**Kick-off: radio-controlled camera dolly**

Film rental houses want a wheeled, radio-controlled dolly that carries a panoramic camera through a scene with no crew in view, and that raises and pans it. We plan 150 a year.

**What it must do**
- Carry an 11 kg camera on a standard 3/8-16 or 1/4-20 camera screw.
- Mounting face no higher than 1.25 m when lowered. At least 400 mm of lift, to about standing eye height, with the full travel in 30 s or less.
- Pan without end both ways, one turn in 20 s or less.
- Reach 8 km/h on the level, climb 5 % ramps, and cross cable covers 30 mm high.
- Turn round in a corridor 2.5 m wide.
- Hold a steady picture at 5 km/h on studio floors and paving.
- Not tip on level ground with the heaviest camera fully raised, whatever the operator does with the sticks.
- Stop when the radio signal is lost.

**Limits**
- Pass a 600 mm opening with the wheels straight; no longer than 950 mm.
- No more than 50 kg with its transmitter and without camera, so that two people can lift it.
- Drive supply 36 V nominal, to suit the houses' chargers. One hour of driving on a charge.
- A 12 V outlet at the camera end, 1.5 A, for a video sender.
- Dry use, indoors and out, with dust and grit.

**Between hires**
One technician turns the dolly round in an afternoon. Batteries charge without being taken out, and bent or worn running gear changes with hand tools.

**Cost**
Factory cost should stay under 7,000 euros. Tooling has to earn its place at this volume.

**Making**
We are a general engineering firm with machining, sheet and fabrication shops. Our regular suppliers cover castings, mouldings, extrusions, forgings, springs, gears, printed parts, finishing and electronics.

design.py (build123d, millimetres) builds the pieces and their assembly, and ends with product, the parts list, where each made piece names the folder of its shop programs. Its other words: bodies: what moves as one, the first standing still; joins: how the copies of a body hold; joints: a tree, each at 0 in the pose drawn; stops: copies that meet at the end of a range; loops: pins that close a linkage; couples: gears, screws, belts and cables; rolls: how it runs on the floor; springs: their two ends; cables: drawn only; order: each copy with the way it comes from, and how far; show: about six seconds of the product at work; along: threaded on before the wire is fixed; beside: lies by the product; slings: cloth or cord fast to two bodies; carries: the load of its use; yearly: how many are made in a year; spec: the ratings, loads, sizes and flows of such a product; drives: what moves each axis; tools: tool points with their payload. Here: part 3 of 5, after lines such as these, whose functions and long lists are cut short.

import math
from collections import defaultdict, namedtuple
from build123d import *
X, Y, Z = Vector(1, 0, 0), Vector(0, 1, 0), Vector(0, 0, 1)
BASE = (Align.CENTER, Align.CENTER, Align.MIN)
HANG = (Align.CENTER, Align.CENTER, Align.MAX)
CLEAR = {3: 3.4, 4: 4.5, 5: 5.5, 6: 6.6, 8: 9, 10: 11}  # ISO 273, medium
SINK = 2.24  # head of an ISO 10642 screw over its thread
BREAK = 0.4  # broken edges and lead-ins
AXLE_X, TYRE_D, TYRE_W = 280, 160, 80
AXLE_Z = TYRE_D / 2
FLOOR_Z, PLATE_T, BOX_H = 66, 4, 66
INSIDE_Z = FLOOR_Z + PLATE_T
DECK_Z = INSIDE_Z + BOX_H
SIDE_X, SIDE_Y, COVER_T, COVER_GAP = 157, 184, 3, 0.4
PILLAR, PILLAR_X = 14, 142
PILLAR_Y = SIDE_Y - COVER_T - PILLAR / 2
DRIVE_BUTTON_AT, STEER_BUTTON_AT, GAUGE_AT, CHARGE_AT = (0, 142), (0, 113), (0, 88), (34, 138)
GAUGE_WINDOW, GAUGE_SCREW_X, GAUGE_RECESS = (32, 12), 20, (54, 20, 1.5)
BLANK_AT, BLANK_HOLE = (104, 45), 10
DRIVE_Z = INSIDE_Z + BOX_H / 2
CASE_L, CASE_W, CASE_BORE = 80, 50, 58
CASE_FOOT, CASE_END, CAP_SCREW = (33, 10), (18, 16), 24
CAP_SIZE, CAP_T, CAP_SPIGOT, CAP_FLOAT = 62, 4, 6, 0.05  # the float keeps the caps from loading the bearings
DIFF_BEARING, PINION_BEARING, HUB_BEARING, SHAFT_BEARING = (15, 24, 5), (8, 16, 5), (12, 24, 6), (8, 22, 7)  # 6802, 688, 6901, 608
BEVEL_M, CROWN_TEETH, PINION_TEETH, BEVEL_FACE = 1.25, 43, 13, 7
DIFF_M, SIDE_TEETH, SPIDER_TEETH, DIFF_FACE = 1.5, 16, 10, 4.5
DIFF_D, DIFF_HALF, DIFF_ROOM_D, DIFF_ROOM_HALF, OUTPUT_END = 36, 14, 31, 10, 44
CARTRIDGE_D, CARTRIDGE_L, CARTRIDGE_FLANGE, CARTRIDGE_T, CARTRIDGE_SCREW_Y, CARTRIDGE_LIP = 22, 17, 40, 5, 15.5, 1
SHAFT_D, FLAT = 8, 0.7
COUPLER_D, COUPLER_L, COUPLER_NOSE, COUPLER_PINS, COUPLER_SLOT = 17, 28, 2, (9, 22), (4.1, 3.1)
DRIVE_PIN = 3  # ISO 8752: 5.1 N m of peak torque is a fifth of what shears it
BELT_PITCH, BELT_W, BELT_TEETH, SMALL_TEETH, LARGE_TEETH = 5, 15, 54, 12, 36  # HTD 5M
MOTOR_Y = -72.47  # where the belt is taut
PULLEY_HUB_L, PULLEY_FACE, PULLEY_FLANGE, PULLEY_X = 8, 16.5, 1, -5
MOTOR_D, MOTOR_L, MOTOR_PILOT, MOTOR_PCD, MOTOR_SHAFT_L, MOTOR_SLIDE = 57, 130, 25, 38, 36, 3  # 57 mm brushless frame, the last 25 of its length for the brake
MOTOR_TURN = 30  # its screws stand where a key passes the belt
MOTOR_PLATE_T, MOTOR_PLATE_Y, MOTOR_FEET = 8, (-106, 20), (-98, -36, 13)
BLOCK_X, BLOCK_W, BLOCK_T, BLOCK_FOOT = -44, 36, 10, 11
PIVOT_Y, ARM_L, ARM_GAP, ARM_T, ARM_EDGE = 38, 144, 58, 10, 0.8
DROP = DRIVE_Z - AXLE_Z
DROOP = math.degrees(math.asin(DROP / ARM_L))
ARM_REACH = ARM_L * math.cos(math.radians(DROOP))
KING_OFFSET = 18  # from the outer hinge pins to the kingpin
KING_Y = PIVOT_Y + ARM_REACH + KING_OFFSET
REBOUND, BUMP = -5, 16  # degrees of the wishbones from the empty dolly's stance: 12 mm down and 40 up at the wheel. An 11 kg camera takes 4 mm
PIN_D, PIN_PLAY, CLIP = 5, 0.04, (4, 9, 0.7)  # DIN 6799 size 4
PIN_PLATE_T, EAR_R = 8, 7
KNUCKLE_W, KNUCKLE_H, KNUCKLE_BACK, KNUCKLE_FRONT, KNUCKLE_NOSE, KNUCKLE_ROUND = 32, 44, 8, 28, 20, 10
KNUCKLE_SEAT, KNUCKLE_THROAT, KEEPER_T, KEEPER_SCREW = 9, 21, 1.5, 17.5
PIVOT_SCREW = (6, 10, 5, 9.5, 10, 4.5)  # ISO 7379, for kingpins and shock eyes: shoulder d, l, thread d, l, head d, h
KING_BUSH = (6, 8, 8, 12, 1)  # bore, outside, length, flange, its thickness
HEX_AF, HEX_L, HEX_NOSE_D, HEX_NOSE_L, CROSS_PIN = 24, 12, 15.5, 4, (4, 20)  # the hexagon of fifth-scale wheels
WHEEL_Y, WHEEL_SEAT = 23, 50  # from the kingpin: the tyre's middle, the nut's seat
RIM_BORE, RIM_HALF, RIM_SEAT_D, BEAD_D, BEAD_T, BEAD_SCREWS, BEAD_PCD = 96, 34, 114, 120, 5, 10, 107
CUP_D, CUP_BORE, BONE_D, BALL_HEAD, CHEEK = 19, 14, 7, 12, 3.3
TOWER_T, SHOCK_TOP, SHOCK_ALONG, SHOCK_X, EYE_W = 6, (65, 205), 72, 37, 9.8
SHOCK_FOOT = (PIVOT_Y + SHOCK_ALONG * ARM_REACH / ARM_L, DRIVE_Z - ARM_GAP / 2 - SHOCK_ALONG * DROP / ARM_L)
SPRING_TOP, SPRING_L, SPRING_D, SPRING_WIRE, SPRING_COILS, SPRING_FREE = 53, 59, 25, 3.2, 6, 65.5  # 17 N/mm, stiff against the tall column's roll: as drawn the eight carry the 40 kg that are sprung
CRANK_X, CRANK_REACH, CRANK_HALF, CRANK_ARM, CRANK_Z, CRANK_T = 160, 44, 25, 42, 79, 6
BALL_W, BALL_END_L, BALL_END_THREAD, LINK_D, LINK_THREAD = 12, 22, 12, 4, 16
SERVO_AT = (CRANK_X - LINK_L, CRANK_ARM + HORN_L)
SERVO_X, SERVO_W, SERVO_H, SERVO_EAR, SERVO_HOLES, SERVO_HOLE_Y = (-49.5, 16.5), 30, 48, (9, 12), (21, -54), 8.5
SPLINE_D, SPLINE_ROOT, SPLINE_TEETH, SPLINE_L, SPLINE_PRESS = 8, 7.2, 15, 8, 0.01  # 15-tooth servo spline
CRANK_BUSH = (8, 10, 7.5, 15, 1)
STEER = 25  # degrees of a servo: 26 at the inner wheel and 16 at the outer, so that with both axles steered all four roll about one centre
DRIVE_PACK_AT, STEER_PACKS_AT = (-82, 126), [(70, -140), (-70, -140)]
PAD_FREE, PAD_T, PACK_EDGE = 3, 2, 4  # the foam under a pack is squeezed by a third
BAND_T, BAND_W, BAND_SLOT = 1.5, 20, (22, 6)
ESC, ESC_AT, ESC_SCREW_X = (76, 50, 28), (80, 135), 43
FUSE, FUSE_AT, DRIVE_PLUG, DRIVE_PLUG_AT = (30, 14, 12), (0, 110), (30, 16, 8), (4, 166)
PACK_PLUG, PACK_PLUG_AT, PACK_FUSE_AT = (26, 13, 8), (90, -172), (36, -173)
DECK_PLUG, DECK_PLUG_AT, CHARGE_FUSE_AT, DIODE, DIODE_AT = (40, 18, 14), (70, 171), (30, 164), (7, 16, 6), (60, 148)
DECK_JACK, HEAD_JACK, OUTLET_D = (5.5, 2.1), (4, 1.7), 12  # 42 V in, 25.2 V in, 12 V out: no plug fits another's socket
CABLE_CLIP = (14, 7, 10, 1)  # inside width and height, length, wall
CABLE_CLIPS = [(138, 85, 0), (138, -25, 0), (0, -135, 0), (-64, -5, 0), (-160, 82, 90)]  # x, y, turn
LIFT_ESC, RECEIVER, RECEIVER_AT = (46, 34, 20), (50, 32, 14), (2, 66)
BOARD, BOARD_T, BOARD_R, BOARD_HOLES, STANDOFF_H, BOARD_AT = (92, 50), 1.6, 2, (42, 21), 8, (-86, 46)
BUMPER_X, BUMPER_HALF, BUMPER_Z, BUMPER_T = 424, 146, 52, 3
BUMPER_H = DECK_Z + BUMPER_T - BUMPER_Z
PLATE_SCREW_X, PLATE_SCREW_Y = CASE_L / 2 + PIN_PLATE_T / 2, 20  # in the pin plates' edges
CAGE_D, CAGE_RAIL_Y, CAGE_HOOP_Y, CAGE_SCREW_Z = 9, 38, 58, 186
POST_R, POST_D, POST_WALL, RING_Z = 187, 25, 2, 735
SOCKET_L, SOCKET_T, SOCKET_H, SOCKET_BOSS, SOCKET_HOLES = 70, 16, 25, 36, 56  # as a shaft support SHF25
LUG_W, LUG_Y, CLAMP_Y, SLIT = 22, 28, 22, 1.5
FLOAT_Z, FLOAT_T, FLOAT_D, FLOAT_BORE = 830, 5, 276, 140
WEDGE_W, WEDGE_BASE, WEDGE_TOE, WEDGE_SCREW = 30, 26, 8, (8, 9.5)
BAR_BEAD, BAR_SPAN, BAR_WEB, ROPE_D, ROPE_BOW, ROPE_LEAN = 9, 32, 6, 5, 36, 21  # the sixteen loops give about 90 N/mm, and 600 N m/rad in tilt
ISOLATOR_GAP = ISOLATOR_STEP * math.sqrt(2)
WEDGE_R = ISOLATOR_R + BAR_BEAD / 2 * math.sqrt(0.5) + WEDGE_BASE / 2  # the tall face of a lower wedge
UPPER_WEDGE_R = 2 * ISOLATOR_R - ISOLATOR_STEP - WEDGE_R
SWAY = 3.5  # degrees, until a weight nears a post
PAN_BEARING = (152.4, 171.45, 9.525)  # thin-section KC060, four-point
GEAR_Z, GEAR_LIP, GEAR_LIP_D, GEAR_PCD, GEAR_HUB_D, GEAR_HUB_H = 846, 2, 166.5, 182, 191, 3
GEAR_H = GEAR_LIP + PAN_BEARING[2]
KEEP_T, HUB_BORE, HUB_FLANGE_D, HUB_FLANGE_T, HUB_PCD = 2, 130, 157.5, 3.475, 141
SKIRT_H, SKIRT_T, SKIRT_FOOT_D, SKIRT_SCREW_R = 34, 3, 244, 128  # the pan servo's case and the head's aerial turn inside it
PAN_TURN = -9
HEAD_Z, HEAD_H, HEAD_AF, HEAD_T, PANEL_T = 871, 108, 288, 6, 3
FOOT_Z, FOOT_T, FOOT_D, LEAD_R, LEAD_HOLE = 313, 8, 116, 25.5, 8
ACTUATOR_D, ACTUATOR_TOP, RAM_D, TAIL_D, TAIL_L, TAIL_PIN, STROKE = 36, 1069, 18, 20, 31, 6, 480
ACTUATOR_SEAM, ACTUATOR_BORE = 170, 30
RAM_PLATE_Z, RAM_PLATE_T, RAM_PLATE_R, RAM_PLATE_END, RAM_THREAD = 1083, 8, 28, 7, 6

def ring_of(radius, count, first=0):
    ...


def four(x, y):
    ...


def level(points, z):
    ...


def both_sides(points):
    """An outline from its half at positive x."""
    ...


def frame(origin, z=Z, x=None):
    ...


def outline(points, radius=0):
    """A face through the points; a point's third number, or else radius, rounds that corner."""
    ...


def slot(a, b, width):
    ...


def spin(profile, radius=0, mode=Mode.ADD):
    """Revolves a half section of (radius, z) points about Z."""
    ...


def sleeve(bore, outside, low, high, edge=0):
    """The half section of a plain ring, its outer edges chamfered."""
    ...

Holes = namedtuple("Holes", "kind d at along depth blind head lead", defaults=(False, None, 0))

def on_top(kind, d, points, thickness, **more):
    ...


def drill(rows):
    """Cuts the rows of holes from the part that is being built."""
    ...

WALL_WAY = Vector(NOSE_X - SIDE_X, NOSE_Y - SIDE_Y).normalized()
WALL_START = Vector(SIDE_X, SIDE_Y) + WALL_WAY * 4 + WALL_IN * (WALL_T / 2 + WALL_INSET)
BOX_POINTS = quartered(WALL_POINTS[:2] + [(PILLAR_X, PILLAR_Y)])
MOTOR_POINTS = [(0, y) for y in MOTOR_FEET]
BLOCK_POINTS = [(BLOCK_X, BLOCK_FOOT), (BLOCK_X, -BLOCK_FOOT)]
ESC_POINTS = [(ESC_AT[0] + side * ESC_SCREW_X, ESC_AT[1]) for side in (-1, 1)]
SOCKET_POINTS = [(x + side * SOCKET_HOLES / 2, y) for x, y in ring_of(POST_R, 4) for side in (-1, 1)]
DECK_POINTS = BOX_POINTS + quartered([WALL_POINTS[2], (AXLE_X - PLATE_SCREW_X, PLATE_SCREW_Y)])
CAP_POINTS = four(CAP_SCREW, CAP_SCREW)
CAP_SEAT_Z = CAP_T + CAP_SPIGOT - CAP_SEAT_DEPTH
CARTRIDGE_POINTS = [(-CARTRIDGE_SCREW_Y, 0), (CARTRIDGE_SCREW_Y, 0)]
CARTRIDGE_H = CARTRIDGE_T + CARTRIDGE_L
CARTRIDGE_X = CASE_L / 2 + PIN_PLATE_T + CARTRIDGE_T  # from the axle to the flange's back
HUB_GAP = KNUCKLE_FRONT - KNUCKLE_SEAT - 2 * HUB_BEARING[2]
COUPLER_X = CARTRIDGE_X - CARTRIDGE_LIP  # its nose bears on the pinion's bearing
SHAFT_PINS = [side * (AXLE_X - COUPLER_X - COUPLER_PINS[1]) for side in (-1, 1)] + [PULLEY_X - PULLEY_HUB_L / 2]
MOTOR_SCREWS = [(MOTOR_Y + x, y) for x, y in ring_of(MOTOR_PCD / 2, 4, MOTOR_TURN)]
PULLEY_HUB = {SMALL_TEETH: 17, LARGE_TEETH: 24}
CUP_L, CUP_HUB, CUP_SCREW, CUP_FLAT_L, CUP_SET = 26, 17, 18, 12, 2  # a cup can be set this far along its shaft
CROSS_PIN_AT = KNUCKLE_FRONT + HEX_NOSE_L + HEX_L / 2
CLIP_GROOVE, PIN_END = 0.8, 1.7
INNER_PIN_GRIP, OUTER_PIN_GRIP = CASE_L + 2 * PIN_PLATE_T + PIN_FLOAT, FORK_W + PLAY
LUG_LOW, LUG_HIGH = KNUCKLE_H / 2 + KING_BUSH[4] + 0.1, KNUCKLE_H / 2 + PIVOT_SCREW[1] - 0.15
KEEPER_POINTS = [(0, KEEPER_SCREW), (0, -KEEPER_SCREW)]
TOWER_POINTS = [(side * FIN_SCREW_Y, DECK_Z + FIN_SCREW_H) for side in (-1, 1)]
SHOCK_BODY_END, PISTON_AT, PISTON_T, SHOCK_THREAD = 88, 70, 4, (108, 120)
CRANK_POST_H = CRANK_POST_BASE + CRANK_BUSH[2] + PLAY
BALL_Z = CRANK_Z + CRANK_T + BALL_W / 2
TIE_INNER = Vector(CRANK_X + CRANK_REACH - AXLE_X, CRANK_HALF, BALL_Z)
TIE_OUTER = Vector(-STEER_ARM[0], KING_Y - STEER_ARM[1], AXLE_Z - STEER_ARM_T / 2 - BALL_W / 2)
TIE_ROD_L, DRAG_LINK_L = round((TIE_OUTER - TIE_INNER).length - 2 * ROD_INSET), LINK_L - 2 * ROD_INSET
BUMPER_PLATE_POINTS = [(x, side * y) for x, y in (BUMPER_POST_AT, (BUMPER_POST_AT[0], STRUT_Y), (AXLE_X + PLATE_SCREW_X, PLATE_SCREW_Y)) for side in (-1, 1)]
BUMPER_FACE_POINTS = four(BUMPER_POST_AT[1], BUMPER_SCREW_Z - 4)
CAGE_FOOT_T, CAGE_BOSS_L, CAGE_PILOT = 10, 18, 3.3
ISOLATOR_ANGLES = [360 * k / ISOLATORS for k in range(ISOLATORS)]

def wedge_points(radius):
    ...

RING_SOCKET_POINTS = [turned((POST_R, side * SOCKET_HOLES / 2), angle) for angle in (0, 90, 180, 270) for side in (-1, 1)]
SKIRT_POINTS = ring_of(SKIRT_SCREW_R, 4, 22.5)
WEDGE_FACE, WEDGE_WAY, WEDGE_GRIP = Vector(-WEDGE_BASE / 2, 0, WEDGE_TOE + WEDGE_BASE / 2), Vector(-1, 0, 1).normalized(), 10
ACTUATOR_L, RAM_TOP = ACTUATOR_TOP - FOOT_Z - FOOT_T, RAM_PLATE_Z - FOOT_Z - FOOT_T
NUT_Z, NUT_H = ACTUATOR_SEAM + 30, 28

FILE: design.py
def make_actuator_ram():
    with BuildPart() as ram:
        spin([(5.1, NUT_Z), (ACTUATOR_BORE / 2 - 0.1, NUT_Z), (ACTUATOR_BORE / 2 - 0.1, NUT_Z + NUT_H), (RAM_D / 2, NUT_Z + NUT_H), (RAM_D / 2, RAM_TOP), (RAM_THREAD / 2, RAM_TOP), (RAM_THREAD / 2, RAM_TOP - 16), (0, RAM_TOP - 16),
              (0, RAM_TOP - 24), (7, RAM_TOP - 24), (7, NUT_Z + NUT_H), (5.1, NUT_Z + NUT_H)])
    return ram.part


# ---------------------------------------------------------------- packs, boards and controls
def make_pack(size):
    with BuildPart() as pack:
        Box(*size, align=BASE)
        fillet(pack.edges(), PACK_EDGE)
    return pack.part


def make_pad(size):
    with BuildPart() as pad:
        Box(size[0] - 6, size[1] - 6, PAD_FREE, align=BASE)
    return pad.part


def make_band(size, plate):
    """Hook-and-loop tape round a pack, through the floor's slots and under it; drawn closed."""
    x, top = size[0] / 2, size[2] + PAD_T
    with BuildPart() as band:
        with BuildSketch(Plane.XZ):
            add(outline(both_sides([(x + BAND_T, -plate - BAND_T, BAND_T), (x + BAND_T, top + BAND_T, PACK_EDGE + BAND_T)])))
            add(outline(both_sides([(x, -plate), (x, top, PACK_EDGE)])), mode=Mode.SUBTRACT)
        extrude(amount=BAND_W / 2, both=True)
    return band.part


def make_board():
    with BuildPart() as board:
        with BuildSketch():
            RectangleRounded(*BOARD, BOARD_R)
        extrude(amount=BOARD_T)
        drill([on_top("drill", 3.2, four(*BOARD_HOLES), BOARD_T)])
    return board.part


def make_cruise_board():
    return make_board()


def make_power_board():
    return make_board()


def make_controller(size, ears=0):
    """A speed controller in its finned case."""
    with BuildPart() as case:
        Box(*size, align=BASE)
        fillet(case.edges().filter_by(Axis.Z), 3)
        with Locations((0, 0, size[2])):
            with GridLocations(0, 6, 1, int(size[1] / 6) - 1):
                Box(size[0], 3, 6, align=HANG, mode=Mode.SUBTRACT)
        if ears:
            extrude(slot((-ears, 0), (ears, 0), 12), 2)
            drill([on_top("drill", CLEAR[4], [(-ears, 0), (ears, 0)], 2)])
    return case.part


def make_receiver():
    with BuildPart() as case:
        Box(*RECEIVER, align=BASE)
        fillet(case.edges().filter_by(Axis.Z), 3)
        with Locations((RECEIVER[0] / 2 - 8, 0, RECEIVER[2])):
            Box(9, RECEIVER[1] - 4, 6, align=HANG, mode=Mode.SUBTRACT)  # the row of servo sockets
    return case.part


def make_gauge():
    """A charge display behind a panel whose back lies on z = 0."""
    with BuildPart() as gauge:
        with BuildSketch():
            RectangleRounded(2 * GAUGE_SCREW_X + 8, 20, 3)
        extrude(amount=-10)
        with BuildSketch():
            RectangleRounded(GAUGE_WINDOW[0] - 0.6, GAUGE_WINDOW[1] - 0.6, 1)
        extrude(amount=PANEL_T)  # its glass
        drill([Holes("drill", 3, [(-GAUGE_SCREW_X, 0, 0), (GAUGE_SCREW_X, 0, 0)], -Z, 8)])
    return gauge.part


GREEN_RISE = 8


def make_button(d, rise=2):
    """A latching push button; its head seats on z = 0."""
    with BuildPart() as button:
        spin([(0, rise + 0.3), (d / 2 - 2, rise + 0.3), (d / 2 - 2, rise), (d / 2 + 0.4, rise), (d / 2 + 1.2, rise - 0.8), (d / 2 + 1.2, 0), (d / 2, 0), (d / 2, -14), (d / 2 - 1, -14), (d / 2 - 1, -24), (0, -24)])
        with Locations((-3, 0, -24), (3, 0, -24)):
            Box(0.6, 2.8, 6, align=HANG)
    return button.part

def make_drive_button():
    with BuildPart() as button:
        add(make_button(22, GREEN_RISE))
        with Locations((0, 0, GREEN_RISE - 3)):
            Cylinder(9, 4, align=BASE, mode=Mode.SUBTRACT)
    return button.part


def make_stop_button():
    """Pushed in it is off; turned, it comes out and is on."""
    with BuildPart() as button:
        add(make_button(16))
        spin([(0, 1), (5, 1), (5, 10), (15, 10), (15, 18, 4), (0, 20)])
    return button.part


def make_button_cap(d):
    with BuildPart() as cap:
        spin([(0, -3), (d / 2 - 2, -3), (d / 2 - 2, 2.5, 1), (0, 3)])
    return cap.part


def make_dc_socket(barrel, hole):
    pin, bore = hole / 2 - 0.05, barrel / 2 + 0.1
    with BuildPart() as socket:
        spin([(0, 0), (pin, 0), (pin, -8), (bore, -8), (bore, 2), (5, 2), (5, 0), (4, 0), (4, -11), (3.2, -11), (3.2, -15), (0, -15)])
        with Locations((-2, 0, -15), (2, 0, -15)):
            Box(0.5, 2.2, 4, align=HANG)
    return socket.part


def make_video_outlet():
    r = OUTLET_D / 2
    with BuildPart() as socket:
        spin([(0, 4), (r - 2, 4), (r - 2, -2), (r - 1, -2), (r - 1, 5), (r + 1, 5), (r + 1.5, 4.5), (r + 1.5, 0), (r, 0), (r, -9), (r - 1, -9), (r - 1, -12), (0, -12)])
        drill([Holes("drill", 1, [(-2, 0, 4), (2, 0, 4)], -Z, 7)])
        with Locations((0, r - 2, 4)):
            Box(1.6, 2, 6, align=HANG, mode=Mode.SUBTRACT)  # for the plug's key
        with Locations((-2, 0, -12), (2, 0, -12)):
            Cylinder(0.7, 4, align=HANG)
    return socket.part


def make_blanking_plug():
    r = BLANK_HOLE / 2
    with BuildPart() as plug:
        spin([(0, 1), (r + 1.5, 1, 0.8), (r + 1.5, 0), (r + 0.15, 0), (r + 0.15, 1 - PLATE_T), (r - 0.5, -PLATE_T), (0, -PLATE_T)])
    return plug.part


def make_diode():
    with BuildPart() as diode:
        Box(*DIODE, align=BASE)
        fillet(diode.edges().filter_by(Axis.Y), 1.5)
    return diode.part


def make_socket_cap():
    with BuildPart() as cap:
        spin([(0, 4), (6.5, 4, 1), (6.5, 0), (4.85, 0), (4.85, 2), (0, 2)])
        extrude(Plane.XY.offset(2.5) * slot((-8, 0), (10, 0), 5), 1.2)
    return cap.part


def make_grommet():
    with BuildPart() as grommet:
        spin([(1.75, 1.5), (5.5, 1.5, 1), (5.5, 0), (LEAD_HOLE / 2 + 0.15, 0), (LEAD_HOLE / 2 + 0.15, -HEAD_T), (1.75, -HEAD_T)])
    return grommet.part


def make_fuse_holder():
    with BuildPart() as holder:
        Box(*FUSE, align=BASE)
        fillet(holder.edges().filter_by(Axis.X).group_by(Axis.Z)[-1], 3)
        with Locations((0, 0, FUSE[2])):
            Box(19, 5, 6, align=BASE)  # the blade fuse
    return holder.part


def make_cable_clip():
    """The cables run along y."""
    wide, high, length, wall = CABLE_CLIP
    with BuildPart() as clip:
        with BuildSketch(Plane.XZ):
            with Locations((0, wall + high / 2)):
                RectangleRounded(wide + 2 * wall, high + 2 * wall, 1)
                RectangleRounded(wide, high, 1, mode=Mode.SUBTRACT)
            with Locations((0, high + wall)):
                Rectangle(1, 3 * wall, mode=Mode.SUBTRACT)
        extrude(amount=length / 2, both=True)
    return clip.part


def make_drive_plug():  # XT60, both halves
    with BuildPart() as plug:
        Box(*DRIVE_PLUG, align=BASE)
        chamfer(plug.edges().filter_by(Axis.X).group_by(Axis.Y)[-1], 2.5)  # the key
    return plug.part


def make_plug(size):
    """Both halves."""
    with BuildPart() as plug:
        Box(*size, align=BASE)
        with Locations((0, 0, size[2])):
            Box(12, 4, 2, align=BASE)  # latch
    return plug.part


# ---------------------------------------------------------------- transmitter: x across, y away from the user, lying on its back
TX_HALF, TX_L = 88, 186
TX_FACE = Location((0, 0, 50), (11, 0, 0))  # its sloping front
TX_STICKS, TX_SHOULDERS, TX_SEAM = [(-50, 132), (50, 132)], [(side * x, TX_L, z) for side in (-1, 1) for x, z in ((50, 58), (66, 50))], 22
TX_PLAN = both_sides([(TX_HALF - 8, 0, 10), (TX_HALF + 2, 70, 120), (TX_HALF, TX_L - 6, 22), (38, TX_L, 10)])


def make_transmitter_case():
    with BuildPart() as case:
        extrude(Plane.XY.offset(8) * outline(TX_PLAN), 90)
        with BuildSketch(Plane.YZ):
            add(outline([(-5, 8), (70, 8, 20), (120, 16, 20), (TX_L + 2, 34, 20), (TX_L + 2, 100), (-5, 100)]))
        extrude(amount=TX_HALF + 5, both=True, mode=Mode.INTERSECT)
        extrude(Plane.XZ * outline(both_sides([(TX_HALF - 16, 8, 6), (TX_HALF + 4, 52, 30), (TX_HALF + 4, 100)])), -TX_L - 5, mode=Mode.INTERSECT)
        split(bisect_by=Plane(TX_FACE), keep=Keep.BOTTOM)
        parting = section(case.part, Plane(TX_FACE).offset(-TX_SEAM), mode=Mode.PRIVATE).face()
        extrude(Face(parting.outer_wire().offset_2d(2), [parting.outer_wire().offset_2d(-0.8)]), 0.4, both=True, mode=Mode.SUBTRACT)  # the seam between its shells
        with Locations(*[frame(p, Y) for p in TX_SHOULDERS]):
            Cylinder(5.5, 10, align=HANG)
        with Locations(*[(side * (TX_HALF - 22), y, 0) for side in (-1, 1) for y in (9, 74)], (0, 150, 0)):
            Box(12, 14, 30, align=BASE)  # feet and handle
        with Locations(frame((0, TX_L - 4, 70), Y)):
            Cylinder(7, 20, align=BASE)
        with Locations(frame((-4, TX_L + 11, 70), X)):
            Cone(4.5, 3, 90, align=BASE)  # the aerial, folded
    return case.part


def make_transmitter_front():
    with BuildPart() as front:
        extrude(outline(both_sides([(TX_HALF - 12, 3, 8), (TX_HALF - 4, 70, 120), (TX_HALF - 4, 164, 16), (36, 168, 6), (30, TX_L, 8)])), 5)
        chamfer(front.edges().group_by(Axis.Z)[-1], 2)
        with Locations(*TX_STICKS):
            with Locations((0, 0, 5)):
                Cylinder(30, 4)
            Cylinder(26, 10, align=BASE, mode=Mode.SUBTRACT)
            with Locations(*level(four(23.5, 23.5), 5)):
                Cylinder(1.8, 3, mode=Mode.SUBTRACT)  # the gimbal's screws
        with Locations(*[(side * x, y, 5) for side in (-1, 1) for x, y in ((14, 132), (50, 96))]):
            Box(7, 7, 2.5, align=BASE)  # trims
        with Locations((0, 83, 5)):
            Box(2 * TX_HALF, 0.8, 0.6, align=HANG, mode=Mode.SUBTRACT)  # seam over the screen
        with Locations((0, 45, 0)):
            Box(104, 58, 5, align=BASE, mode=Mode.SUBTRACT)
        with Locations((66, 32, 5)):
            Cylinder(11, 4, align=BASE)  # dial
        with Locations((66, 60, 5), (-66, 60, 5), (-66, 36, 5), (0, 124, 5)):
            Cylinder(4.5, 3, align=BASE)
        with Locations((0, 100, 5)):
            Box(22, 14, 3, align=BASE)  # power switch
        with Locations((-20, 170, 5), (0, 166, 5), (20, 170, 5)):
            Cylinder(6, 13, align=BASE)  # knobs
    return front.part


def make_transmitter_screen():
    with BuildPart() as screen:
        with Locations((0, 45, 0)):
            Box(104, 58, 3.5, align=BASE)
    return screen.part


def make_transmitter_stick():
    with BuildPart() as stick:
        spin([(0, 0), (6, 0), (2, 6), (2, 14), (4, 14), (4, 28), (3, 30), (0, 30)])
    return stick.part


def make_transmitter_switch():
    with BuildPart() as lever:
        spin([(0, 0), (4, 0), (4, 4), (1.3, 4), (2, 20), (0, 21)])
    return lever.part


# ---------------------------------------------------------------- standard parts
def key_socket(across, top, depth):
    extrude(Plane.XY.offset(top) * outline(ring_of(across / math.sqrt(3), 6)), -depth, mode=Mode.SUBTRACT)


def shank(d, length):
    return [(d / 2, 0.12 * d - length), (0.38 * d, -length), (0, -length)]


def make_cap_screw(d, length):  # ISO 4762
    head, key = {3: (5.5, 2.5), 4: (7, 3), 5: (8.5, 4), 6: (10, 5), 8: (13, 6)}[d]
    with BuildPart() as screw:
        spin([(0, d), (head / 2 - 0.1 * d, d), (head / 2, 0.9 * d), (head / 2, 0), (d / 2, 0), *shank(d, length)])
        key_socket(key, d, 0.55 * d)
    return screw.part


def make_button_screw(d, length):  # ISO 7380
    head, key = {3: (5.7, 2), 4: (7.6, 2.5), 5: (9.5, 3), 6: (10.5, 4), 8: (14, 5)}[d]
    with BuildPart() as screw:
        spin([(0, 0.55 * d), (0.3 * head, 0.55 * d, 0.3 * d), (head / 2, 0.12 * d), (head / 2, 0), (d / 2, 0), *shank(d, length)])
        key_socket(key, 0.55 * d, 0.35 * d)
    return screw.part


def make_sunk_screw(d, length):  # ISO 10642
    with BuildPart() as screw:
        spin([(0, 0), (SINK * d / 2, 0), (d / 2, (1 - SINK) * d / 2), *shank(d, length)])
        key_socket({3: 2, 4: 2.5, 5: 3, 6: 4}[d], 0, 0.4 * d)
    return screw.part


def make_set_screw(d, length):  # ISO 4026
    with BuildPart() as screw:
        spin([(0, 0), (d / 2, 0), *shank(d, length)])
        key_socket(d / 2, 0, 1.5)
    return screw.part


def make_tapping_screw(d, length):
    with BuildPart() as screw:
        spin([(0, 3.1), (4, 3.1, 2), (4, 0), (d / 2, 0), (d / 2, 3.4 - length), (0.4, -length), (0, -length)])
    return screw.part


def make_thumb_screw(d, length):
    with BuildPart() as screw:
        spin([(0, 5), (4.5, 5), (5, 4.5), (5, 0.5), (4.5, 0), (d / 2, 0), *shank(d, length)])
    return screw.part


def make_shoulder_screw(d, length, thread, reach, head, high):  # ISO 7379
    with BuildPart() as screw:
        spin([(0, length + high), (head / 2 - BREAK, length + high), (head / 2, length + high - BREAK), (head / 2, length), (d / 2 - 0.015, length), (d / 2 - 0.015, 0), (thread / 2, 0), *shank(thread, reach)])
        key_socket(d / 2, length + high, 2.2)
    return screw.part


def make_stud(d, length):
    with BuildPart() as stud:
        Cylinder(d / 2, length, align=HANG)
    return stud.part


def make_dowel(d, length):  # ISO 2338
    with BuildPart() as pin:
        spin(sleeve(0, d, 0, length, BREAK))
    return pin.part


def make_spring_pin(d, length):  # ISO 8752, as it sits in its hole
    wall, taper = {3: (0.6, 0.6), 6: (1.2, 1.3)}[d]
    with BuildPart() as pin:
        with Locations((0, 0, -length / 2)):
            Cylinder(d / 2, length)
            chamfer(pin.edges().filter_by(GeomType.CIRCLE), taper, 0.5 * wall)
            Cylinder(d / 2 - wall, length, mode=Mode.SUBTRACT)
        with Locations((0, -d / 2, -length / 2)):
            Box(0.6 * wall, d, length, mode=Mode.SUBTRACT)
    return pin.part


def make_nut(d, across, high, collar=0):
    with BuildPart() as nut:
        extrude(outline(ring_of(across / math.sqrt(3), 6)), high)
        if collar:
            spin([(0, high), (across / 2 - 0.5, high), (across / 2 - 0.5, high + collar, 1.5), (0, high + collar)])
        Cylinder(d / 2, high + collar, align=BASE, mode=Mode.SUBTRACT)
    return nut.part


def make_clip():  # DIN 6799
    with BuildPart() as clip:
        spin(sleeve(CLIP[0], CLIP[1], 0, CLIP[2]))
        extrude(outline([(0, -1.65), (5, -2.4), (5, 2.4), (0, 1.65)]), CLIP[2], mode=Mode.SUBTRACT)
    return clip.part


def make_bearing_ring(size, outer):
    """The inner ring, or the outer one with balls and seals."""
    bore, outside, width = size
    split_d = bore + 0.32 * (outside - bore)
    with BuildPart() as ring:
        lip = outside / 2 - 0.16 * (outside - bore)
        spin([(split_d / 2 + 0.03, 0.3), (lip, 0.3), (lip, 0), (outside / 2, 0), (outside / 2, width), (lip, width), (lip, width - 0.3), (split_d / 2 + 0.03, width - 0.3)] if outer else sleeve(bore, split_d, 0, width))
    return ring.part


# ---------------------------------------------------------------- where each copy stands, on which body, and in what order it goes in
# Every screw and stud in metal goes in with medium thread locker, but for the thumb screws, and the top plate's set screws and reducer bush.
# Plastic bushes, dowels and spring pins are sold oversize for their holes, and are drawn at the hole's size
places, bodies = defaultdict(list), defaultdict(list, chassis=[])
joins, joints, loops, couples, stops, springs, slings, drives, wheels, order = ([] for _ in range(10))
HERE = Location()


def put(piece, place, body="chassis"):
    places[piece].append(place)
    bodies[body].append(f"{piece}-{len(places[piece])}")
    return bodies[body][-1]


def at(place, point=(0, 0, 0)):
    return tuple((place * Pos(Vector(point))).position)


def way(place, direction):
    return tuple(Vector(at(place, direction)) - place.position)


def step(copies, place, direction, travel):
    """These copies come in from a direction of that place."""
    return {"put": [copies] if isinstance(copies, str) else list(copies), "from": way(place, direction), "travel": travel}


def group(name, steps, place, direction, travel):
    return [{"group": name, "steps": steps}, step("@" + name, place, direction, travel)]


def screws(piece, place, points, head, body="chassis"):
    """The step that drives screws at these points, their heads toward head."""
    length = float(piece.rpartition("x")[2])
    return step([put(piece, place * frame(p, head), body) for p in points], place, head, length + 4)


def hinge(name, on, place, point, axis, kind="hinge", **more):
    joints.append({"name": name, "type": kind, "on": on, "moves": name, "at": at(place, point), "axis": way(place, axis), **more})


def loop(first, second, place, point, axis, **more):
    loops.append({"between": [first, second], "at": at(place, point), "axis": way(place, axis), **more})


def bearing(number, place, fixed, turning):
    return [put(f"Bearing {number} outer ring", place, fixed), put(f"Bearing {number} inner ring", place, turning)]


def seated(rings, housing):
    """The outer ring is pressed in; the inner one is a push fit on its shaft."""
    joins.append([rings[0], housing, "press"])


def gear_case(end, module):
    """A gear case with its differential and pinion; gives its steps and the pinion."""
    middle, carrier = module * Pos(0, 0, DRIVE_Z), f"{end} differential"
    case = put("Gear case", middle * frame((0, 0, 0), -Y, X))
    crown = put("Differential", middle * frame((0, 0, 0), Y, -X), carrier)
    hinge(carrier, "chassis", middle, (0, 0, 0), way(module.inverse(), Y))
    outputs = {side: put("Side gear", middle * frame((0, 0, 0), side * Y, -side * X), f"{end} output {k}") for k, side in ((1, 1), (2, -1))}
    spiders = [put("Spider gear", middle * frame((0, 0, 0), side * Z, Y), f"{end} spider {k}") for k, side in ((1, 1), (2, -1))]
    for k, side in ((1, 1), (2, -1)):
        hinge(f"{end} output {k}", carrier, middle, (0, side * DIFF_HALF, 0), Y)
        hinge(f"{end} spider {k}", carrier, middle, (0, 0, side * DIFF_ROOM_HALF), side * Z)
        couples.append({"follows": f"{end} spider {k}", "drive": f"{end} output 1", "ratio": -SIDE_TEETH / SPIDER_TEETH, "between": [spiders[k - 1], outputs[1]], "unit": True})
    couples.append({"follows": f"{end} output 2", "drive": f"{end} spider 1", "ratio": SPIDER_TEETH / SIDE_TEETH, "between": [outputs[-1], spiders[0]], "unit": True})
    inside, closing = [{"put": [crown, *outputs.values(), *spiders]}], []
    for side in (1, -1):
        cap_at = middle * frame((0, side * (CASE_W / 2 + CAP_T), 0), -side * Y, X)
        cap, rings = put("Side cap", cap_at), bearing(6802, cap_at * Pos(0, 0, CAP_SEAT_Z + CAP_FLOAT), "chassis", carrier)
        seated(rings, cap)
        inside.append(step(rings, middle, side * Y, 30))
        closing += [step(cap, middle, side * Y, 30), screws("Sunk screw M4x12", cap_at, level(CAP_POINTS, 0), -Z)]
    for side in (1, -1):
        plate_at = middle * frame((side * CASE_L / 2, 0, 0), side * X, Y)
        closing += [step(put("Pin plate", plate_at), plate_at, Z, 20), screws("Sunk screw M4x16", plate_at, level(four(*CASE_END), PIN_PLATE_T), Z)]
    housing_at = middle * frame((-CARTRIDGE_X, 0, 0), X, Y)
    housing, pinion = put("Pinion housing", housing_at), put("Bevel pinion", middle * frame((0, 0, 0), -X, Y), "centre shaft")
    back, front = (bearing(688, housing_at * Pos(0, 0, z), "chassis", "centre shaft") for z in (CARTRIDGE_LIP, CARTRIDGE_H - PINION_BEARING[2]))
    seated(back, housing)
    seated(front, housing)
    cartridge = [{"put": [housing]}, *[step(copies, housing_at, Z, 45) for copies in (back, put("Pinion sleeve", housing_at * Pos(0, 0, CARTRIDGE_LIP + PINION_BEARING[2])), front, pinion)]]
    couples.append({"follows": "centre shaft", "drive": carrier, "ratio": CROWN_TEETH / PINION_TEETH, "between": [pinion, crown]} if end == "rear" else
                   {"follows": carrier, "drive": "centre shaft", "ratio": PINION_TEETH / CROWN_TEETH, "between": [crown, pinion]})
    steps = [{"put": [case]}, *group(f"{end} differential", inside, middle, Y, 80), *closing, *group(f"{end} cartridge", cartridge, middle, -X, 45),
             screws("Cap screw M4x12", housing_at, level(CARTRIDGE_POINTS, 0), -Z)]
    return steps, pinion


def link(piece, length, place, a, b, first, second, name):
    """A rod with two ball ends between a point of the first body and one of the second; gives its steps."""
    along = (b - a).normalized()
    up = (Z - along * along.Z).normalized()
    rod = put(piece, place * frame((a + b) / 2, along), name)
    ends = [[put("Ball end", place * frame(p, up, side * along), name), put("Ball", place * Pos(p), body)] for p, side, body in ((a, 1, first), (b, -1, second))]
    hinge(name, first, place, a, along, "ball")
    loop(name, second, place, b, Z, type="ball")
    nuts = [put("Lock nut", place * frame(p + along * (side * BALL_END_L), side * along), name) for p, side in ((a, 1), (b, -1))]
    return [{"put": [rod]}, step(nuts[0], place, -along, 16), step(nuts[1], place, along, 16), step(ends[0], place, -along, 14), step(ends[1], place, along, 14)]


def corner(end, module, side, name):
    """One wheel with its half shaft, wishbones, hub, shocks and tie rod; gives the steps before the shock tower, after it, and at the end."""
    here = module * Rot(0, 0, 0 if side > 0 else 180)
    lower, upper, carrier, steer, wheel = (f"{name} {part}" for part in ("suspension", "upper wishbone", "hub carrier", "kingpin", "wheel"))
    output, inner, king = f"{end} output {1 if side > 0 else 2}", Vector(0, PIVOT_Y + KING_OFFSET, DRIVE_Z), Vector(0, KING_Y, AXLE_Z)
    cup_at, stub_at, hub_at = here * frame(inner, Y, -X), here * frame(king, -Y, X), here * frame(king, Y, -X)
    stub = put("Stub axle", stub_at, wheel)
    shaft = [put("Drive cup", cup_at, output), put("Cross", cup_at, f"{name} inner cross"), put("Bone", here * frame(inner, king - inner, X), f"{name} half shaft"), put("Cross", stub_at, f"{name} outer cross"), stub]
    steps = [step(shaft, here, Y, 20), screws("Set screw M4x5", cup_at, [(0, SHAFT_D / 2 - FLAT + 5, -CUP_SCREW)], Y, output)]
    pivots = {lower: Vector(0, PIVOT_Y, DRIVE_Z - ARM_GAP / 2), upper: Vector(0, PIVOT_Y, DRIVE_Z + ARM_GAP / 2)}
    ends = {arm: p + Vector(0, ARM_REACH, -DROP) for arm, p in pivots.items()}

    def pinned(piece, point, grip, body):
        pin_at = here * frame(point, side * X, Y)
        return [step(put(piece, pin_at, body), pin_at, Z, grip + 10), step([put("Clip", pin_at * Pos(0, 0, z) * Rot(0, 0, turn), body) for z in (grip / 2 + 0.05, -grip / 2 - CLIP_GROOVE + 0.05)], pin_at * Rot(0, 0, turn), -X, 10)]

    for arm, piece, up in ((lower, "Lower wishbone", -Z), (upper, "Upper wishbone", Z)):
        turn = 90 if way(here * frame((0, 0, 0), side * X, Y), Y)[2] * up.Z < 0 else -90
        steps += [step(put(piece, here * Pos(pivots[arm]) * Rot(-DROOP, 0, 0), arm), here, up, 30), *pinned("Inner pin", pivots[arm], INNER_PIN_GRIP, "chassis")]
    knuckle_at = here * Pos(king) * Rot(0, 0 if side > 0 else 180, 0)
    knuckle = put("Knuckle", knuckle_at, steer)
    first, second = (bearing(6901, hub_at * Pos(0, 0, z), steer, wheel) for z in (KNUCKLE_SEAT, KNUCKLE_FRONT - HUB_BEARING[2]))
    seated(first, knuckle)
    seated(second, knuckle)
    between = hub_at * Pos(0, 0, KNUCKLE_SEAT + HUB_BEARING[2])
    yoke, bushes = put("Hub carrier", here * frame(king, X, Y), carrier), [put("Kingpin bush", here * frame(king + up * (LUG_LOW - KING_BUSH[4]), up), carrier) for up in (Z, -Z)]
    joins.extend([bush, yoke, "press"] for bush in bushes)
    hub = [{"put": [knuckle]}, *[step(copies, here, Y, 25) for copies in (first, [put("Hub sleeve", between, steer), put("Axle sleeve", between, wheel)], second, put("Bearing keeper", hub_at * Pos(0, 0, KNUCKLE_FRONT), steer))],
           screws("Button screw M3x8", hub_at, level(KEEPER_POINTS, KNUCKLE_FRONT + KEEPER_T), Z, steer),
           *group(carrier, [{"put": [yoke]}, step(bushes[0], here, -Z, 10), step(bushes[1], here, Z, 10)], here, -Y, 30),
           *[step(put("Shoulder screw", here * frame(king + up * (KNUCKLE_H / 2), up), steer), here, up, 24) for up in (Z, -Z)]]
    steps += group(f"{name} hub", hub, here, Y, 90)
    for arm, up in ((lower, -Z), (upper, Z)):
        turn = 90 if way(here * frame((0, 0, 0), side * X, Y), Y)[2] * up.Z < 0 else -90
        steps += pinned("Outer pin", ends[arm], OUTER_PIN_GRIP, arm)
    hexagon, dowel = put("Wheel hexagon", hub_at * Pos(0, 0, KNUCKLE_FRONT), wheel), put("Dowel 4x20", hub_at * frame((0, -CROSS_PIN[1] / 2, CROSS_PIN_AT), Y), wheel)
    joins.append([dowel, hexagon, "press"])
    steps += [step(hexagon, here, Y, 36), step(dowel, here, Z, 26)]

    hinge(lower, "chassis", here, pivots[lower], X, range=[REBOUND, BUMP])
    hinge(upper, "chassis", here, pivots[upper], X)
    hinge(carrier, lower, here, ends[lower], X)
    loop(upper, carrier, here, ends[upper], X)
    hinge(steer, carrier, here, king, Z)
    hinge(wheel, steer, here, king + Y * (KNUCKLE_FRONT - HUB_BEARING[2] - HUB_GAP / 2), way(here.inverse(), Y))
    hinge(f"{name} inner cross", output, here, inner, Z)
    hinge(f"{name} half shaft", f"{name} inner cross", here, inner, X)
    hinge(f"{name} outer cross", wheel, here, king, Z)
    for fore in (X, -X):  # the cross's barrel bears in both cheeks of the bone's head
        loop(f"{name} outer cross", f"{name} half shaft", here, king + fore * CHEEK, X)

    hanging = []
    for k, fore in ((1, 1), (2, -1)):
        top, foot = Vector(fore * SHOCK_X, *SHOCK_TOP), Vector(fore * SHOCK_X, *SHOCK_FOOT)
        shock_at, damper, plunger = here * frame(top, top - foot, X), f"{name} shock {k}", f"{name} shock rod {k}"
        unit = [put("Shock body", shock_at, damper), put("Shock rod", shock_at, plunger)]
        spring = put("Shock spring", shock_at * Pos(0, 0, -SPRING_TOP - SPRING_L), damper)
        steps += group(damper, [{"put": unit}, step(spring, shock_at, -Z, 70), step(put("Shock foot", shock_at, plunger), shock_at, -Z, 15)], shock_at, Z, 150)
        for screw, point, body, when in (("Bright shoulder screw", top, "chassis", hanging), ("Shoulder screw", foot, lower, steps)):
            when.append(step(put(screw, here * frame(point - X * (fore * PIVOT_SCREW[1] / 2), fore * X), body), here, fore * X, 20))
        hinge(damper, "chassis", here, top, X)
        hinge(plunger, damper, shock_at, (0, 0, -SHOCK_BODY_END), Z, "slide")
        loop(plunger, lower, here, foot, X)
        springs.append({"copy": spring, "from": [damper, at(shock_at, (0, 0, -SPRING_TOP))], "to": [plunger, at(shock_at, (0, 0, -SPRING_TOP - SPRING_L))]})
    stops.extend({"joint": lower, "at": angle, "between": unit} for angle in (REBOUND, BUMP))

    a, b = (Vector(p.X, side * p.Y, p.Z) for p in (TIE_INNER, TIE_OUTER))
    tie = group(f"{name} tie rod", link("Tie rod", TIE_ROD_L, module, a, b, f"{end} bellcrank", steer, f"{name} tie rod"), module, -X, 30)
    steps += [*tie, screws("Button screw M4x18", module, [a + Z * (BALL_W / 2)], Z, f"{end} bellcrank"), screws("Button screw M4x20", module, [b - Z * (BALL_W / 2)], -Z, steer)]

    wheel_at = here * frame(king + Y * WHEEL_Y, Y, X)
    faces = [wheel_at * Rot(flip, 0, 0) * Pos(0, 0, RIM_HALF) for flip in (0, 180)]
    tyre = put("Tyre", wheel_at, wheel)
    unit = [put("Rim", wheel_at, wheel), tyre, put("Tyre foam", wheel_at, wheel), *[put(piece, face, wheel) for face in faces for piece in ("Bead ring", "Bead screws")]]
    wheels.append([wheel, tyre])
    return steps, hanging, [step(unit, here, Y, 90), step(put("Wheel nut", hub_at * Pos(0, 0, WHEEL_SEAT), wheel), here, Y, 20)]


def steering(end, turn):
    """Bellcrank, servo and drag link of one axle."""
    crank, servo = f"{end} bellcrank", f"{end} steering"
    post_at, crank_at = turn * Pos(CRANK_X, 0, INSIDE_Z), turn * Pos(CRANK_X, 0, CRANK_Z)
    plate, bush = put("Bellcrank", crank_at, crank), put("Crank bush", crank_at * Pos(0, 0, -CRANK_BUSH[4]), crank)
    joins.append([bush, plate, "press"])
    early = [step(put("Crank post", post_at), HERE, Z, 10), screws("Sunk screw M4x10", turn, [(CRANK_X, 0, FLOOR_Z)], -Z),
             *group(crank, [{"put": [plate]}, step(bush, HERE, -Z, 10)], HERE, Z, 15), step(put("Large washer", post_at * Pos(0, 0, CRANK_POST_H)), HERE, Z, 5),
             screws("Button screw M4x8", post_at, [(0, 0, CRANK_POST_H + 1)], Z)]
    servo_at = turn * frame((*SERVO_AT, CRANK_Z + SPLINE_L), -Z, X)
    horn_at = turn * Pos(*SERVO_AT, CRANK_Z) * Rot(0, 0, -90)
    case, output = put("Steering servo", servo_at), put("Steering servo output", turn * frame((*SERVO_AT, CRANK_Z + SPLINE_L), -Z, -Y), servo)
    horn = put("Servo horn", horn_at, servo)
    joins.append([horn, output, "press"])
    unit = [{"put": [case, output]}, step(horn, HERE, -Z, 10), step(put("Washer", horn_at * Rot(180, 0, 0), servo), HERE, -Z, 5), screws("Button screw M4x8", horn_at, [(0, 0, -0.8)], -Z, servo)]
    feet = [(SERVO_AT[0] + x, SERVO_AT[1] + y) for x in SERVO_HOLES for y in (-SERVO_HOLE_Y, SERVO_HOLE_Y)]
    a, b = Vector(SERVO_AT[0], CRANK_ARM, BALL_Z), Vector(CRANK_X, CRANK_ARM, BALL_Z)
    late = [step([put("Servo block", turn * Pos(SERVO_AT[0] + x, SERVO_AT[1], INSIDE_Z)) for x in SERVO_HOLES], HERE, Z, 10), screws("Sunk screw M4x12", turn, level(feet, FLOOR_Z), -Z),
            *group(servo, unit, HERE, Z, 40), screws("Cap screw M4x12", turn, level(feet, CRANK_Z + SPLINE_L + SERVO_EAR[1]), Z),
            *group(f"{end} drag link", link("Drag link", DRAG_LINK_L, turn, a, b, servo, crank, f"{end} drag link"), HERE, Z, 30),
            screws("Button screw M4x18", turn, [a + Z * (BALL_W / 2)], Z, servo), screws("Button screw M4x18", turn, [b + Z * (BALL_W / 2)], Z, crank)]
    hinge(servo, "chassis", servo_at, (0, 0, 0), -Z, range=[-STEER, STEER])
    hinge(crank, "chassis", crank_at, (0, 0, CRANK_T / 2), Z)
    drives.append({"joint": servo, "by": [case, output], "rated": 2.7, "peak": 5.4, "speed": 300})
    return early, late


def shock_tower(end, module):
    tower_at = module * frame((0, 0, 0), X, Y)
    tips = [(side * SHOCK_TOP[0], SHOCK_TOP[1]) for side in (-1, 1)]
    steps = [{"put": [put("Shock tower", tower_at)]}, screws("Stud M5x25", tower_at, level(tips, 12.5), Z),
             *[step([put("Shock spacer", tower_at * frame((*tip, side * TOWER_T / 2), side * Z)) for tip in tips], tower_at, side * Z, 15) for side in (1, -1)]]
    return [*group(f"{end} shock tower", steps, HERE, Z, 20), screws("Cap screw M5x16", tower_at, level(TOWER_POINTS, -TOWER_T / 2), -Z)]


def strapped(kind, place, plate, body="chassis"):
    """A pack, drawn down on its pad by a band: it is changed by hand, through a side."""
    pad, pack, band = put(f"{kind} pad", place, body), put(f"{kind} pack", place * Pos(0, 0, PAD_T), body), put(f"{kind} band", place, body)
    joins.extend([[pad, plate, "glue"], [band, pack, "tie"], [band, plate, "tie"]])  # the band closes by hook and loop
    return [step(pad, HERE, Z, 10), step(pack, HERE, Z, 10), {"put": [band], "in_place": "threaded"}]


def board(piece, place, under, screw, body="chassis"):
    holes = four(*BOARD_HOLES)
    return [step([put("Standoff", place * Pos(*p), body) for p in holes], HERE, Z, 10), screws(screw, place, level(holes, -under), -Z, body),
            step(put(piece, place * Pos(0, 0, STANDOFF_H), body), HERE, Z, 10), screws("Button screw M3x5", place, level(holes, STANDOFF_H + BOARD_T), Z, body)]


def fitted(piece, nut, place, thickness, body="chassis"):
    """A button or socket through a panel, with its nut behind."""
    return [step(put(piece, place, body), place, Z, 35), step(put(nut, place * Pos(0, 0, -thickness) * Rot(180, 0, 0), body), place, -Z, 30)]


def gauge(place, thickness, body="chassis"):
    display = put("Gauge", place * Pos(0, 0, -thickness), body)
    return [step(display, place, -Z, 10), screws("Button screw M3x8", place, [(side * GAUGE_SCREW_X, 0, 0) for side in (-1, 1)], Z, body)]


def capped(piece, nut, place, thickness, body="chassis"):
    """A charging socket with its dust cap."""
    steps, cap = fitted(piece, nut, place, thickness, body), put("Socket cap", place, body)
    joins.append([cap, steps[0]["put"][0], "press"])
    return [*steps, step(cap, place, Z, 10)]


def cross_pin(length, x, *through):
    """A spring pin, driven from above across the centre shaft's line."""
    pin = put(f"Spring pin {DRIVE_PIN}x{length}", Pos(x, 0, DRIVE_Z + length / 2), "centre shaft")
    joins.extend([pin, copy, "press"] for copy in through)
    return step(pin, HERE, Z, length + 6)


# The car
ENDS = {"front": Rot(0, 0, 0), "rear": Rot(0, 0, 180)}
MODULES = {end: turn * Pos(AXLE_X, 0, 0) for end, turn in ENDS.items()}
floor = put("Floor", Pos(0, 0, FLOOR_Z))
clips = [put("Cable clip", Pos(x, y, INSIDE_Z) * Rot(0, 0, turn)) for x, y, turn in CABLE_CLIPS]
order += [{"put": [floor]}, step(clips, HERE, Z, 10)]
linkage = {end: steering(end, turn) for end, turn in ENDS.items()}
order += linkage["front"][0] + linkage["rear"][0]
for point in STEER_PACKS_AT:
    order += strapped("Steering", Pos(*point, INSIDE_Z) * Rot(0, 0, 90), floor)

plate_at, block_at = frame((-MOTOR_PLATE_T / 2, 0, DRIVE_Z), X, Y), frame((BLOCK_X - BLOCK_T / 2, 0, DRIVE_Z), X, Y)
motor_at = frame((MOTOR_PLATE_T / 2, MOTOR_Y, DRIVE_Z), -X, -Y)
large_at, small_at = (frame((PULLEY_X, y, DRIVE_Z), -X, -Y) for y in (0, MOTOR_Y))
shaft, motor_plate, block = put("Centre shaft", frame((0, 0, DRIVE_Z), X, Y), "centre shaft"), put("Motor plate", plate_at), put("Bearing block", block_at)
plate_rings, block_rings = (bearing(608, place * Pos(0, 0, thick - SHAFT_BEARING[2]), "chassis", "centre shaft") for place, thick in ((plate_at, MOTOR_PLATE_T), (block_at, BLOCK_T)))
seated(plate_rings, motor_plate)
seated(block_rings, block)
motor = [put("Motor stator", motor_at * Rot(0, 0, 45 - MOTOR_TURN)), put("Motor rotor", motor_at, "motor")]
large, small = put("Large pulley", large_at, "centre shaft"), put("Small pulley", small_at, "motor")
belt = put("Belt", large_at * Pos(0, 0, PULLEY_HUB_L + PULLEY_FLANGE + PULLEY_FACE / 2))
couplers = {end: put("Coupler", module * frame((-COUPLER_X, 0, DRIVE_Z), -X, -Y), "centre shaft") for end, module in MODULES.items()}

line = [{"put": [motor_plate]}, step(plate_rings, HERE, X, 15), step(motor, HERE, X, 45), step([put("Washer", plate_at * Pos(*p, -0.8)) for p in MOTOR_SCREWS], HERE, -X, 5),
        screws("Cap screw M4x16", plate_at, level(MOTOR_SCREWS, -0.8), -Z), step(shaft, HERE, X, 230), step(large, HERE, -X, 215), cross_pin(PULLEY_HUB[LARGE_TEETH], SHAFT_PINS[2], shaft, large),
        step(small, HERE, -X, 35), {"put": [belt], "in_place": "wound"},  # endless: it slides onto the large pulley from the side, together with the small one
        screws("Set screw M4x5", small_at, [(0, SHAFT_D / 2 - FLAT + 5, PULLEY_HUB_L / 2)], Y, "motor"), *group("bearing block", [{"put": [block]}, step(block_rings, HERE, X, 15)], HERE, -X, 185),
        *[step(couplers[end], module, X, 20) for end, module in MODULES.items()], *[cross_pin(COUPLER_D - 1, x, shaft) for x in SHAFT_PINS[:2]]]
order += [*group("drive line", line, HERE, Z, 60), screws("Sunk screw M4x12", HERE, level(MOTOR_POINTS + BLOCK_POINTS, FLOOR_Z), -Z)]
hinge("centre shaft", "chassis", HERE, (BLOCK_X / 2, 0, DRIVE_Z), X)
hinge("motor", "chassis", motor_at, (0, 0, -MOTOR_L / 2), -Z)
couples.append({"follows": "motor", "drive": "centre shaft", "ratio": LARGE_TEETH / SMALL_TEETH, "between": [small, large], "belt": belt})
drives.append({"joint": "rear differential", "by": motor, "rated": 5.7, "peak": 17, "speed": 1810, "brake": True})  # for both axles, which the centre shaft ties together

last = []
for end, module in MODULES.items():
    steps, pinion = gear_case(end, module)
    order += [*group(f"{end} gear case", steps, module, X, 30), screws("Sunk screw M4x12", module, level(four(*CASE_FOOT), FLOOR_Z), -Z),
              cross_pin(COUPLER_D - 1, at(module, (-COUPLER_X - COUPLER_PINS[0], 0, 0))[0], pinion, couplers[end])]
    left, right = (corner(end, module, side, f"{end} {'left' if (side > 0) == (end == 'front') else 'right'}") for side in (1, -1))
    order += left[0] + right[0] + shock_tower(end, module) + left[1] + right[1] + linkage[end][1]
    last += left[2] + right[2]

order += strapped("Drive", Pos(*DRIVE_PACK_AT, INSIDE_Z) * Rot(0, 0, 90), floor)
order += [step(put("Drive controller", Pos(*ESC_AT, INSIDE_Z)), HERE, Z, 20), screws("Button screw M4x6", HERE, level(ESC_POINTS, INSIDE_Z + 2), Z),
          *board("Cruise board", Pos(*BOARD_AT, INSIDE_Z), PLATE_T, "Sunk screw M3x8")]
taped = [put(piece, Pos(*point, INSIDE_Z)) for piece, point in (("Receiver", RECEIVER_AT), ("Fuse holder", FUSE_AT), ("Drive plug", DRIVE_PLUG_AT), ("Deck plug", DECK_PLUG_AT))]
taped += [put(piece, Pos(side * x, y, INSIDE_Z)) for piece, (x, y) in (("Charging plug", PACK_PLUG_AT), ("Pack fuse", PACK_FUSE_AT)) for side in (1, -1)]
joins += [[copy, floor, "glue"] for copy in taped + clips]  # double-sided tape; of a plug only the car's half
order.append(step(taped, HERE, Z, 80))
walls = [put("Wall", frame((x * WALL_START.X, y * WALL_START.Y, INSIDE_Z), Vector(x * WALL_WAY.X, y * WALL_WAY.Y).cross(Z), (x * WALL_WAY.X, y * WALL_WAY.Y, 0))) for x, y in four(1, 1)]
order += [step(walls, HERE, Z, 80), step([put("Pillar", Pos(*p, INSIDE_Z)) for p in four(PILLAR_X, PILLAR_Y)], HERE, Z, 80), screws("Sunk screw M4x12", HERE, level(BOX_POINTS, FLOOR_Z), -Z)]

DECK_TOP = DECK_Z + PLATE_T
deck = put("Deck", Pos(0, 0, DECK_Z))
feet_at = [Pos(*p, DECK_TOP) * Rot(0, 0, 180 if p[0] > p[1] + 1 else 0) for p in ring_of(POST_R, 4)]
feet = [put("Socket", place) for place in feet_at]
posts = [put("Post", Pos(*p, DECK_TOP)) for p in ring_of(POST_R, 4)]
CLAMP_SCREW = (LUG_W / 2, CLAMP_Y, SOCKET_T / 2)
green_at = Pos(*DRIVE_BUTTON_AT, DECK_TOP)
green = fitted("Drive button", "Drive button nut", green_at, PLATE_T)
green[0]["put"].append(put("Drive button cap", green_at * Pos(0, 0, GREEN_RISE)))
blanks = [put("Blanking plug", Pos(*p, DECK_TOP)) for p in four(*BLANK_AT)]
taped = [put(piece, frame((*point, DECK_Z), -Z)) for piece, point in (("Charge fuse", CHARGE_FUSE_AT), ("Blocking diode", DIODE_AT))]
joins += [[blank, deck, "press"] for blank in blanks] + [[copy, deck, "glue"] for copy in taped]  # double-sided tape
top = [{"put": [deck]}, *gauge(Pos(*GAUGE_AT, DECK_TOP - GAUGE_RECESS[2]), PLATE_T - GAUGE_RECESS[2]), *green, *fitted("Steering button", "Steering button nut", Pos(*STEER_BUTTON_AT, DECK_TOP), PLATE_T),
       *capped("Charging socket", "Socket nut", Pos(*CHARGE_AT, DECK_TOP), PLATE_T), step(blanks, HERE, Z, 10), step(taped, HERE, -Z, 10)]
for k, (place, foot, post) in enumerate(zip(feet_at, feet, posts)):
    top += group(f"post {k + 1}", [{"put": [foot]}, step(post, HERE, Z, 30), screws("Cap screw M4x20", place, [CLAMP_SCREW], X)], HERE, Z, 10)
top.append(screws("Sunk screw M5x16", HERE, level(SOCKET_POINTS, DECK_Z), -Z))
order += [*group("deck", top, HERE, Z, 100), screws("Sunk screw M4x12", HERE, level(DECK_POINTS, DECK_TOP), Z)]
for side in (1, -1):
    cover_at = frame((0, side * (SIDE_Y - COVER_T), DRIVE_Z), side * Y, X)
    order += [step(put("Side cover", cover_at), cover_at, Z, 40), screws("Thumb screw M4x12", cover_at, [(x, 0, COVER_T) for x in (-PILLAR_X, PILLAR_X)], Z)]

post_points, strut_points, root_points = (BUMPER_PLATE_POINTS[k:k + 2] for k in (0, 2, 4))
face_at = frame((BUMPER_X, 0, BUMPER_Z + BUMPER_H / 2), X, Y)
bumper = [{"put": [put("Bumper plate", Pos(0, 0, BUMPER_Z))]}, step([put("Bumper post", Pos(*p, BUMPER_Z + BUMPER_T) * Rot(0, 0, 90)) for p in post_points], HERE, Z, 10),
          step([put("Bumper strut", Pos(*p, BUMPER_Z + BUMPER_T)) for p in strut_points], HERE, Z, 10), screws("Button screw M4x10", HERE, level(post_points + strut_points, BUMPER_Z), -Z),
          step(put("Bumper plate", Pos(0, 0, DECK_Z)), HERE, Z, 10), screws("Button screw M4x10", HERE, level(post_points + strut_points, DECK_Z + BUMPER_T), Z),
          step(put("Bumper face", face_at), HERE, X, 10), screws("Sunk screw M4x12", face_at, level(BUMPER_FACE_POINTS, BUMPER_T), Z)]
order += [*group("bumper", bumper, HERE, X, 30), screws("Button screw M4x10", HERE, level(root_points, DECK_Z + BUMPER_T), Z),
          step([put("Gear spacer", Pos(*p, BUMPER_Z + BUMPER_T)) for p in root_points], HERE, X, 20), screws("Button screw M4x25", HERE, level(root_points, BUMPER_Z), -Z)]
rear = MODULES["rear"]
order += [step(put("Rear cage", rear), rear, X, 40), screws("Cap screw M4x20", rear, [(PLATE_SCREW_X, y, FLOOR_Z - CAGE_FOOT_T) for y in (-PLATE_SCREW_Y, PLATE_SCREW_Y)], -Z),
          screws("Tapping screw 4.2x19", rear, [(-TOWER_T / 2, y, CAGE_SCREW_Z) for y in (-CAGE_RAIL_Y, CAGE_RAIL_Y)], -X), *last]

# The tower, with the floating plate on its ropes and the pan bearing
heads_at = [Rot(0, 0, angle) * frame((POST_R, 0, RING_Z), -Z, Y) for angle in (0, 90, 180, 270)]
heads = [put("Socket", place) for place in heads_at]
joins += [[socket, post, "clamp"] for socket, post in zip(feet + heads, 2 * posts)]
ring_steps = [{"put": [put("Ring", Pos(0, 0, RING_Z))]}]
for k, angle in enumerate(ISOLATOR_ANGLES):
    wedges_at = {"chassis": Rot(0, 0, angle) * Pos(WEDGE_R, 0, RING_Z + PLATE_T), "sway": Rot(0, 0, angle) * Pos(UPPER_WEDGE_R, 0, FLOAT_Z) * Rot(0, 180, 0)}
    bar_at = frame(WEDGE_FACE + WEDGE_WAY * (BAR_BEAD / 2), Y, WEDGE_WAY.cross(Y))
    bars = [put("Rope bar", place * bar_at, body) for body, place in wedges_at.items()]
    middle = wedges_at["chassis"] * bar_at * Pos(0, ISOLATOR_GAP / 2, 0)
    ropes = [put("Rope", middle * Rot(0, turn, 0) * Pos(BAR_SPAN / 2, 0, 0)) for turn in (0, 180)]
    joins += [[rope, bar, "crimp"] for rope in ropes for bar in bars]  # the rope's ends meet in the lower bar
    slings += [[rope, "chassis", "sway"] for rope in ropes]
    steps = [{"put": bars}, {"put": ropes, "in_place": "threaded"}]
    for body, place in wedges_at.items():
        steps += [step(put("Wedge", place, body), place, -WEDGE_WAY, 10), screws("Cap screw M5x16", place, [WEDGE_FACE - WEDGE_WAY * WEDGE_GRIP], -WEDGE_WAY, body)]
    ring_steps += group(f"isolator {k + 1}", steps, HERE, Z, 20)
ring_steps += [screws("Sunk screw M4x12", HERE, level(wedge_points(WEDGE_R - WEDGE_SCREW[0]), RING_Z), -Z),
               step(put("Floating plate", Pos(0, 0, FLOAT_Z), "sway"), HERE, Z, 10), screws("Sunk screw M4x12", HERE, level(wedge_points(UPPER_WEDGE_R + WEDGE_SCREW[0]), FLOAT_Z + FLOAT_T), Z, "sway")]
head = Rot(0, 0, PAN_TURN)
BEARING_Z, GEAR_TOP = GEAR_Z + GEAR_LIP, GEAR_Z + GEAR_H
gear, hub = put("Pan gear", Pos(0, 0, GEAR_Z), "sway"), put("Pan hub", head * Pos(0, 0, BEARING_Z), "pan")
pan_rings = bearing("KC060", Pos(0, 0, BEARING_Z), "sway", "pan")
turntable = [{"put": [gear]}, step(pan_rings, HERE, Z, 15), step(put("Outer keeper", Pos(0, 0, GEAR_TOP), "sway"), HERE, Z, 10), screws("Button screw M4x10", HERE, level(ring_of(GEAR_PCD / 2, 6), GEAR_TOP + KEEP_T), Z, "sway"),
             step(hub, HERE, Z, 15), step(put("Inner keeper", head * Pos(0, 0, BEARING_Z - KEEP_T), "pan"), HERE, -Z, 10), screws("Button screw M4x10", head, level(ring_of(HUB_PCD / 2, 6, 30), BEARING_Z - KEEP_T), -Z, "pan")]
gear_points = ring_of(GEAR_PCD / 2, 6, 30)
ring_steps += [step([put("Gear spacer", Pos(*p, FLOAT_Z + FLOAT_T), "sway") for p in gear_points], HERE, Z, 10), *group("turntable", turntable, HERE, Z, 10), screws("Cap screw M4x25", HERE, level(gear_points, FLOAT_Z), -Z, "sway"),
               step(put("Gear skirt", Pos(0, 0, FLOAT_Z + FLOAT_T), "sway"), HERE, Z, 40), screws("Button screw M4x8", HERE, level(SKIRT_POINTS, FLOAT_Z + FLOAT_T + SKIRT_T), Z, "sway")]
order += [step(heads, HERE, Z, 30), *group("isolator ring", ring_steps, HERE, Z, 40), *[screws("Cap screw M4x20", place, [CLAMP_SCREW], X) for place in heads_at],
          screws("Button screw M5x16", HERE, level(RING_SOCKET_POINTS, RING_Z + PLATE_T), Z)]
hinge("sway", "chassis", HERE, (0, 0, (RING_Z + PLATE_T + FLOAT_Z) / 2), Z, "ball", range={"tilt": [-SWAY, SWAY], "lean": [-SWAY, SWAY], "turn": [-2, 2]})  # there is no ball: the ropes bend, and let the column bounce too
hinge("pan", "sway", HERE, (0, 0, BEARING_Z + PAN_BEARING[2] / 2), Z)

# The column and its head
HEAD_IN, HEAD_TOP, FOOT_TOP = HEAD_Z + HEAD_T, HEAD_Z + HEAD_H, FOOT_Z + FOOT_T
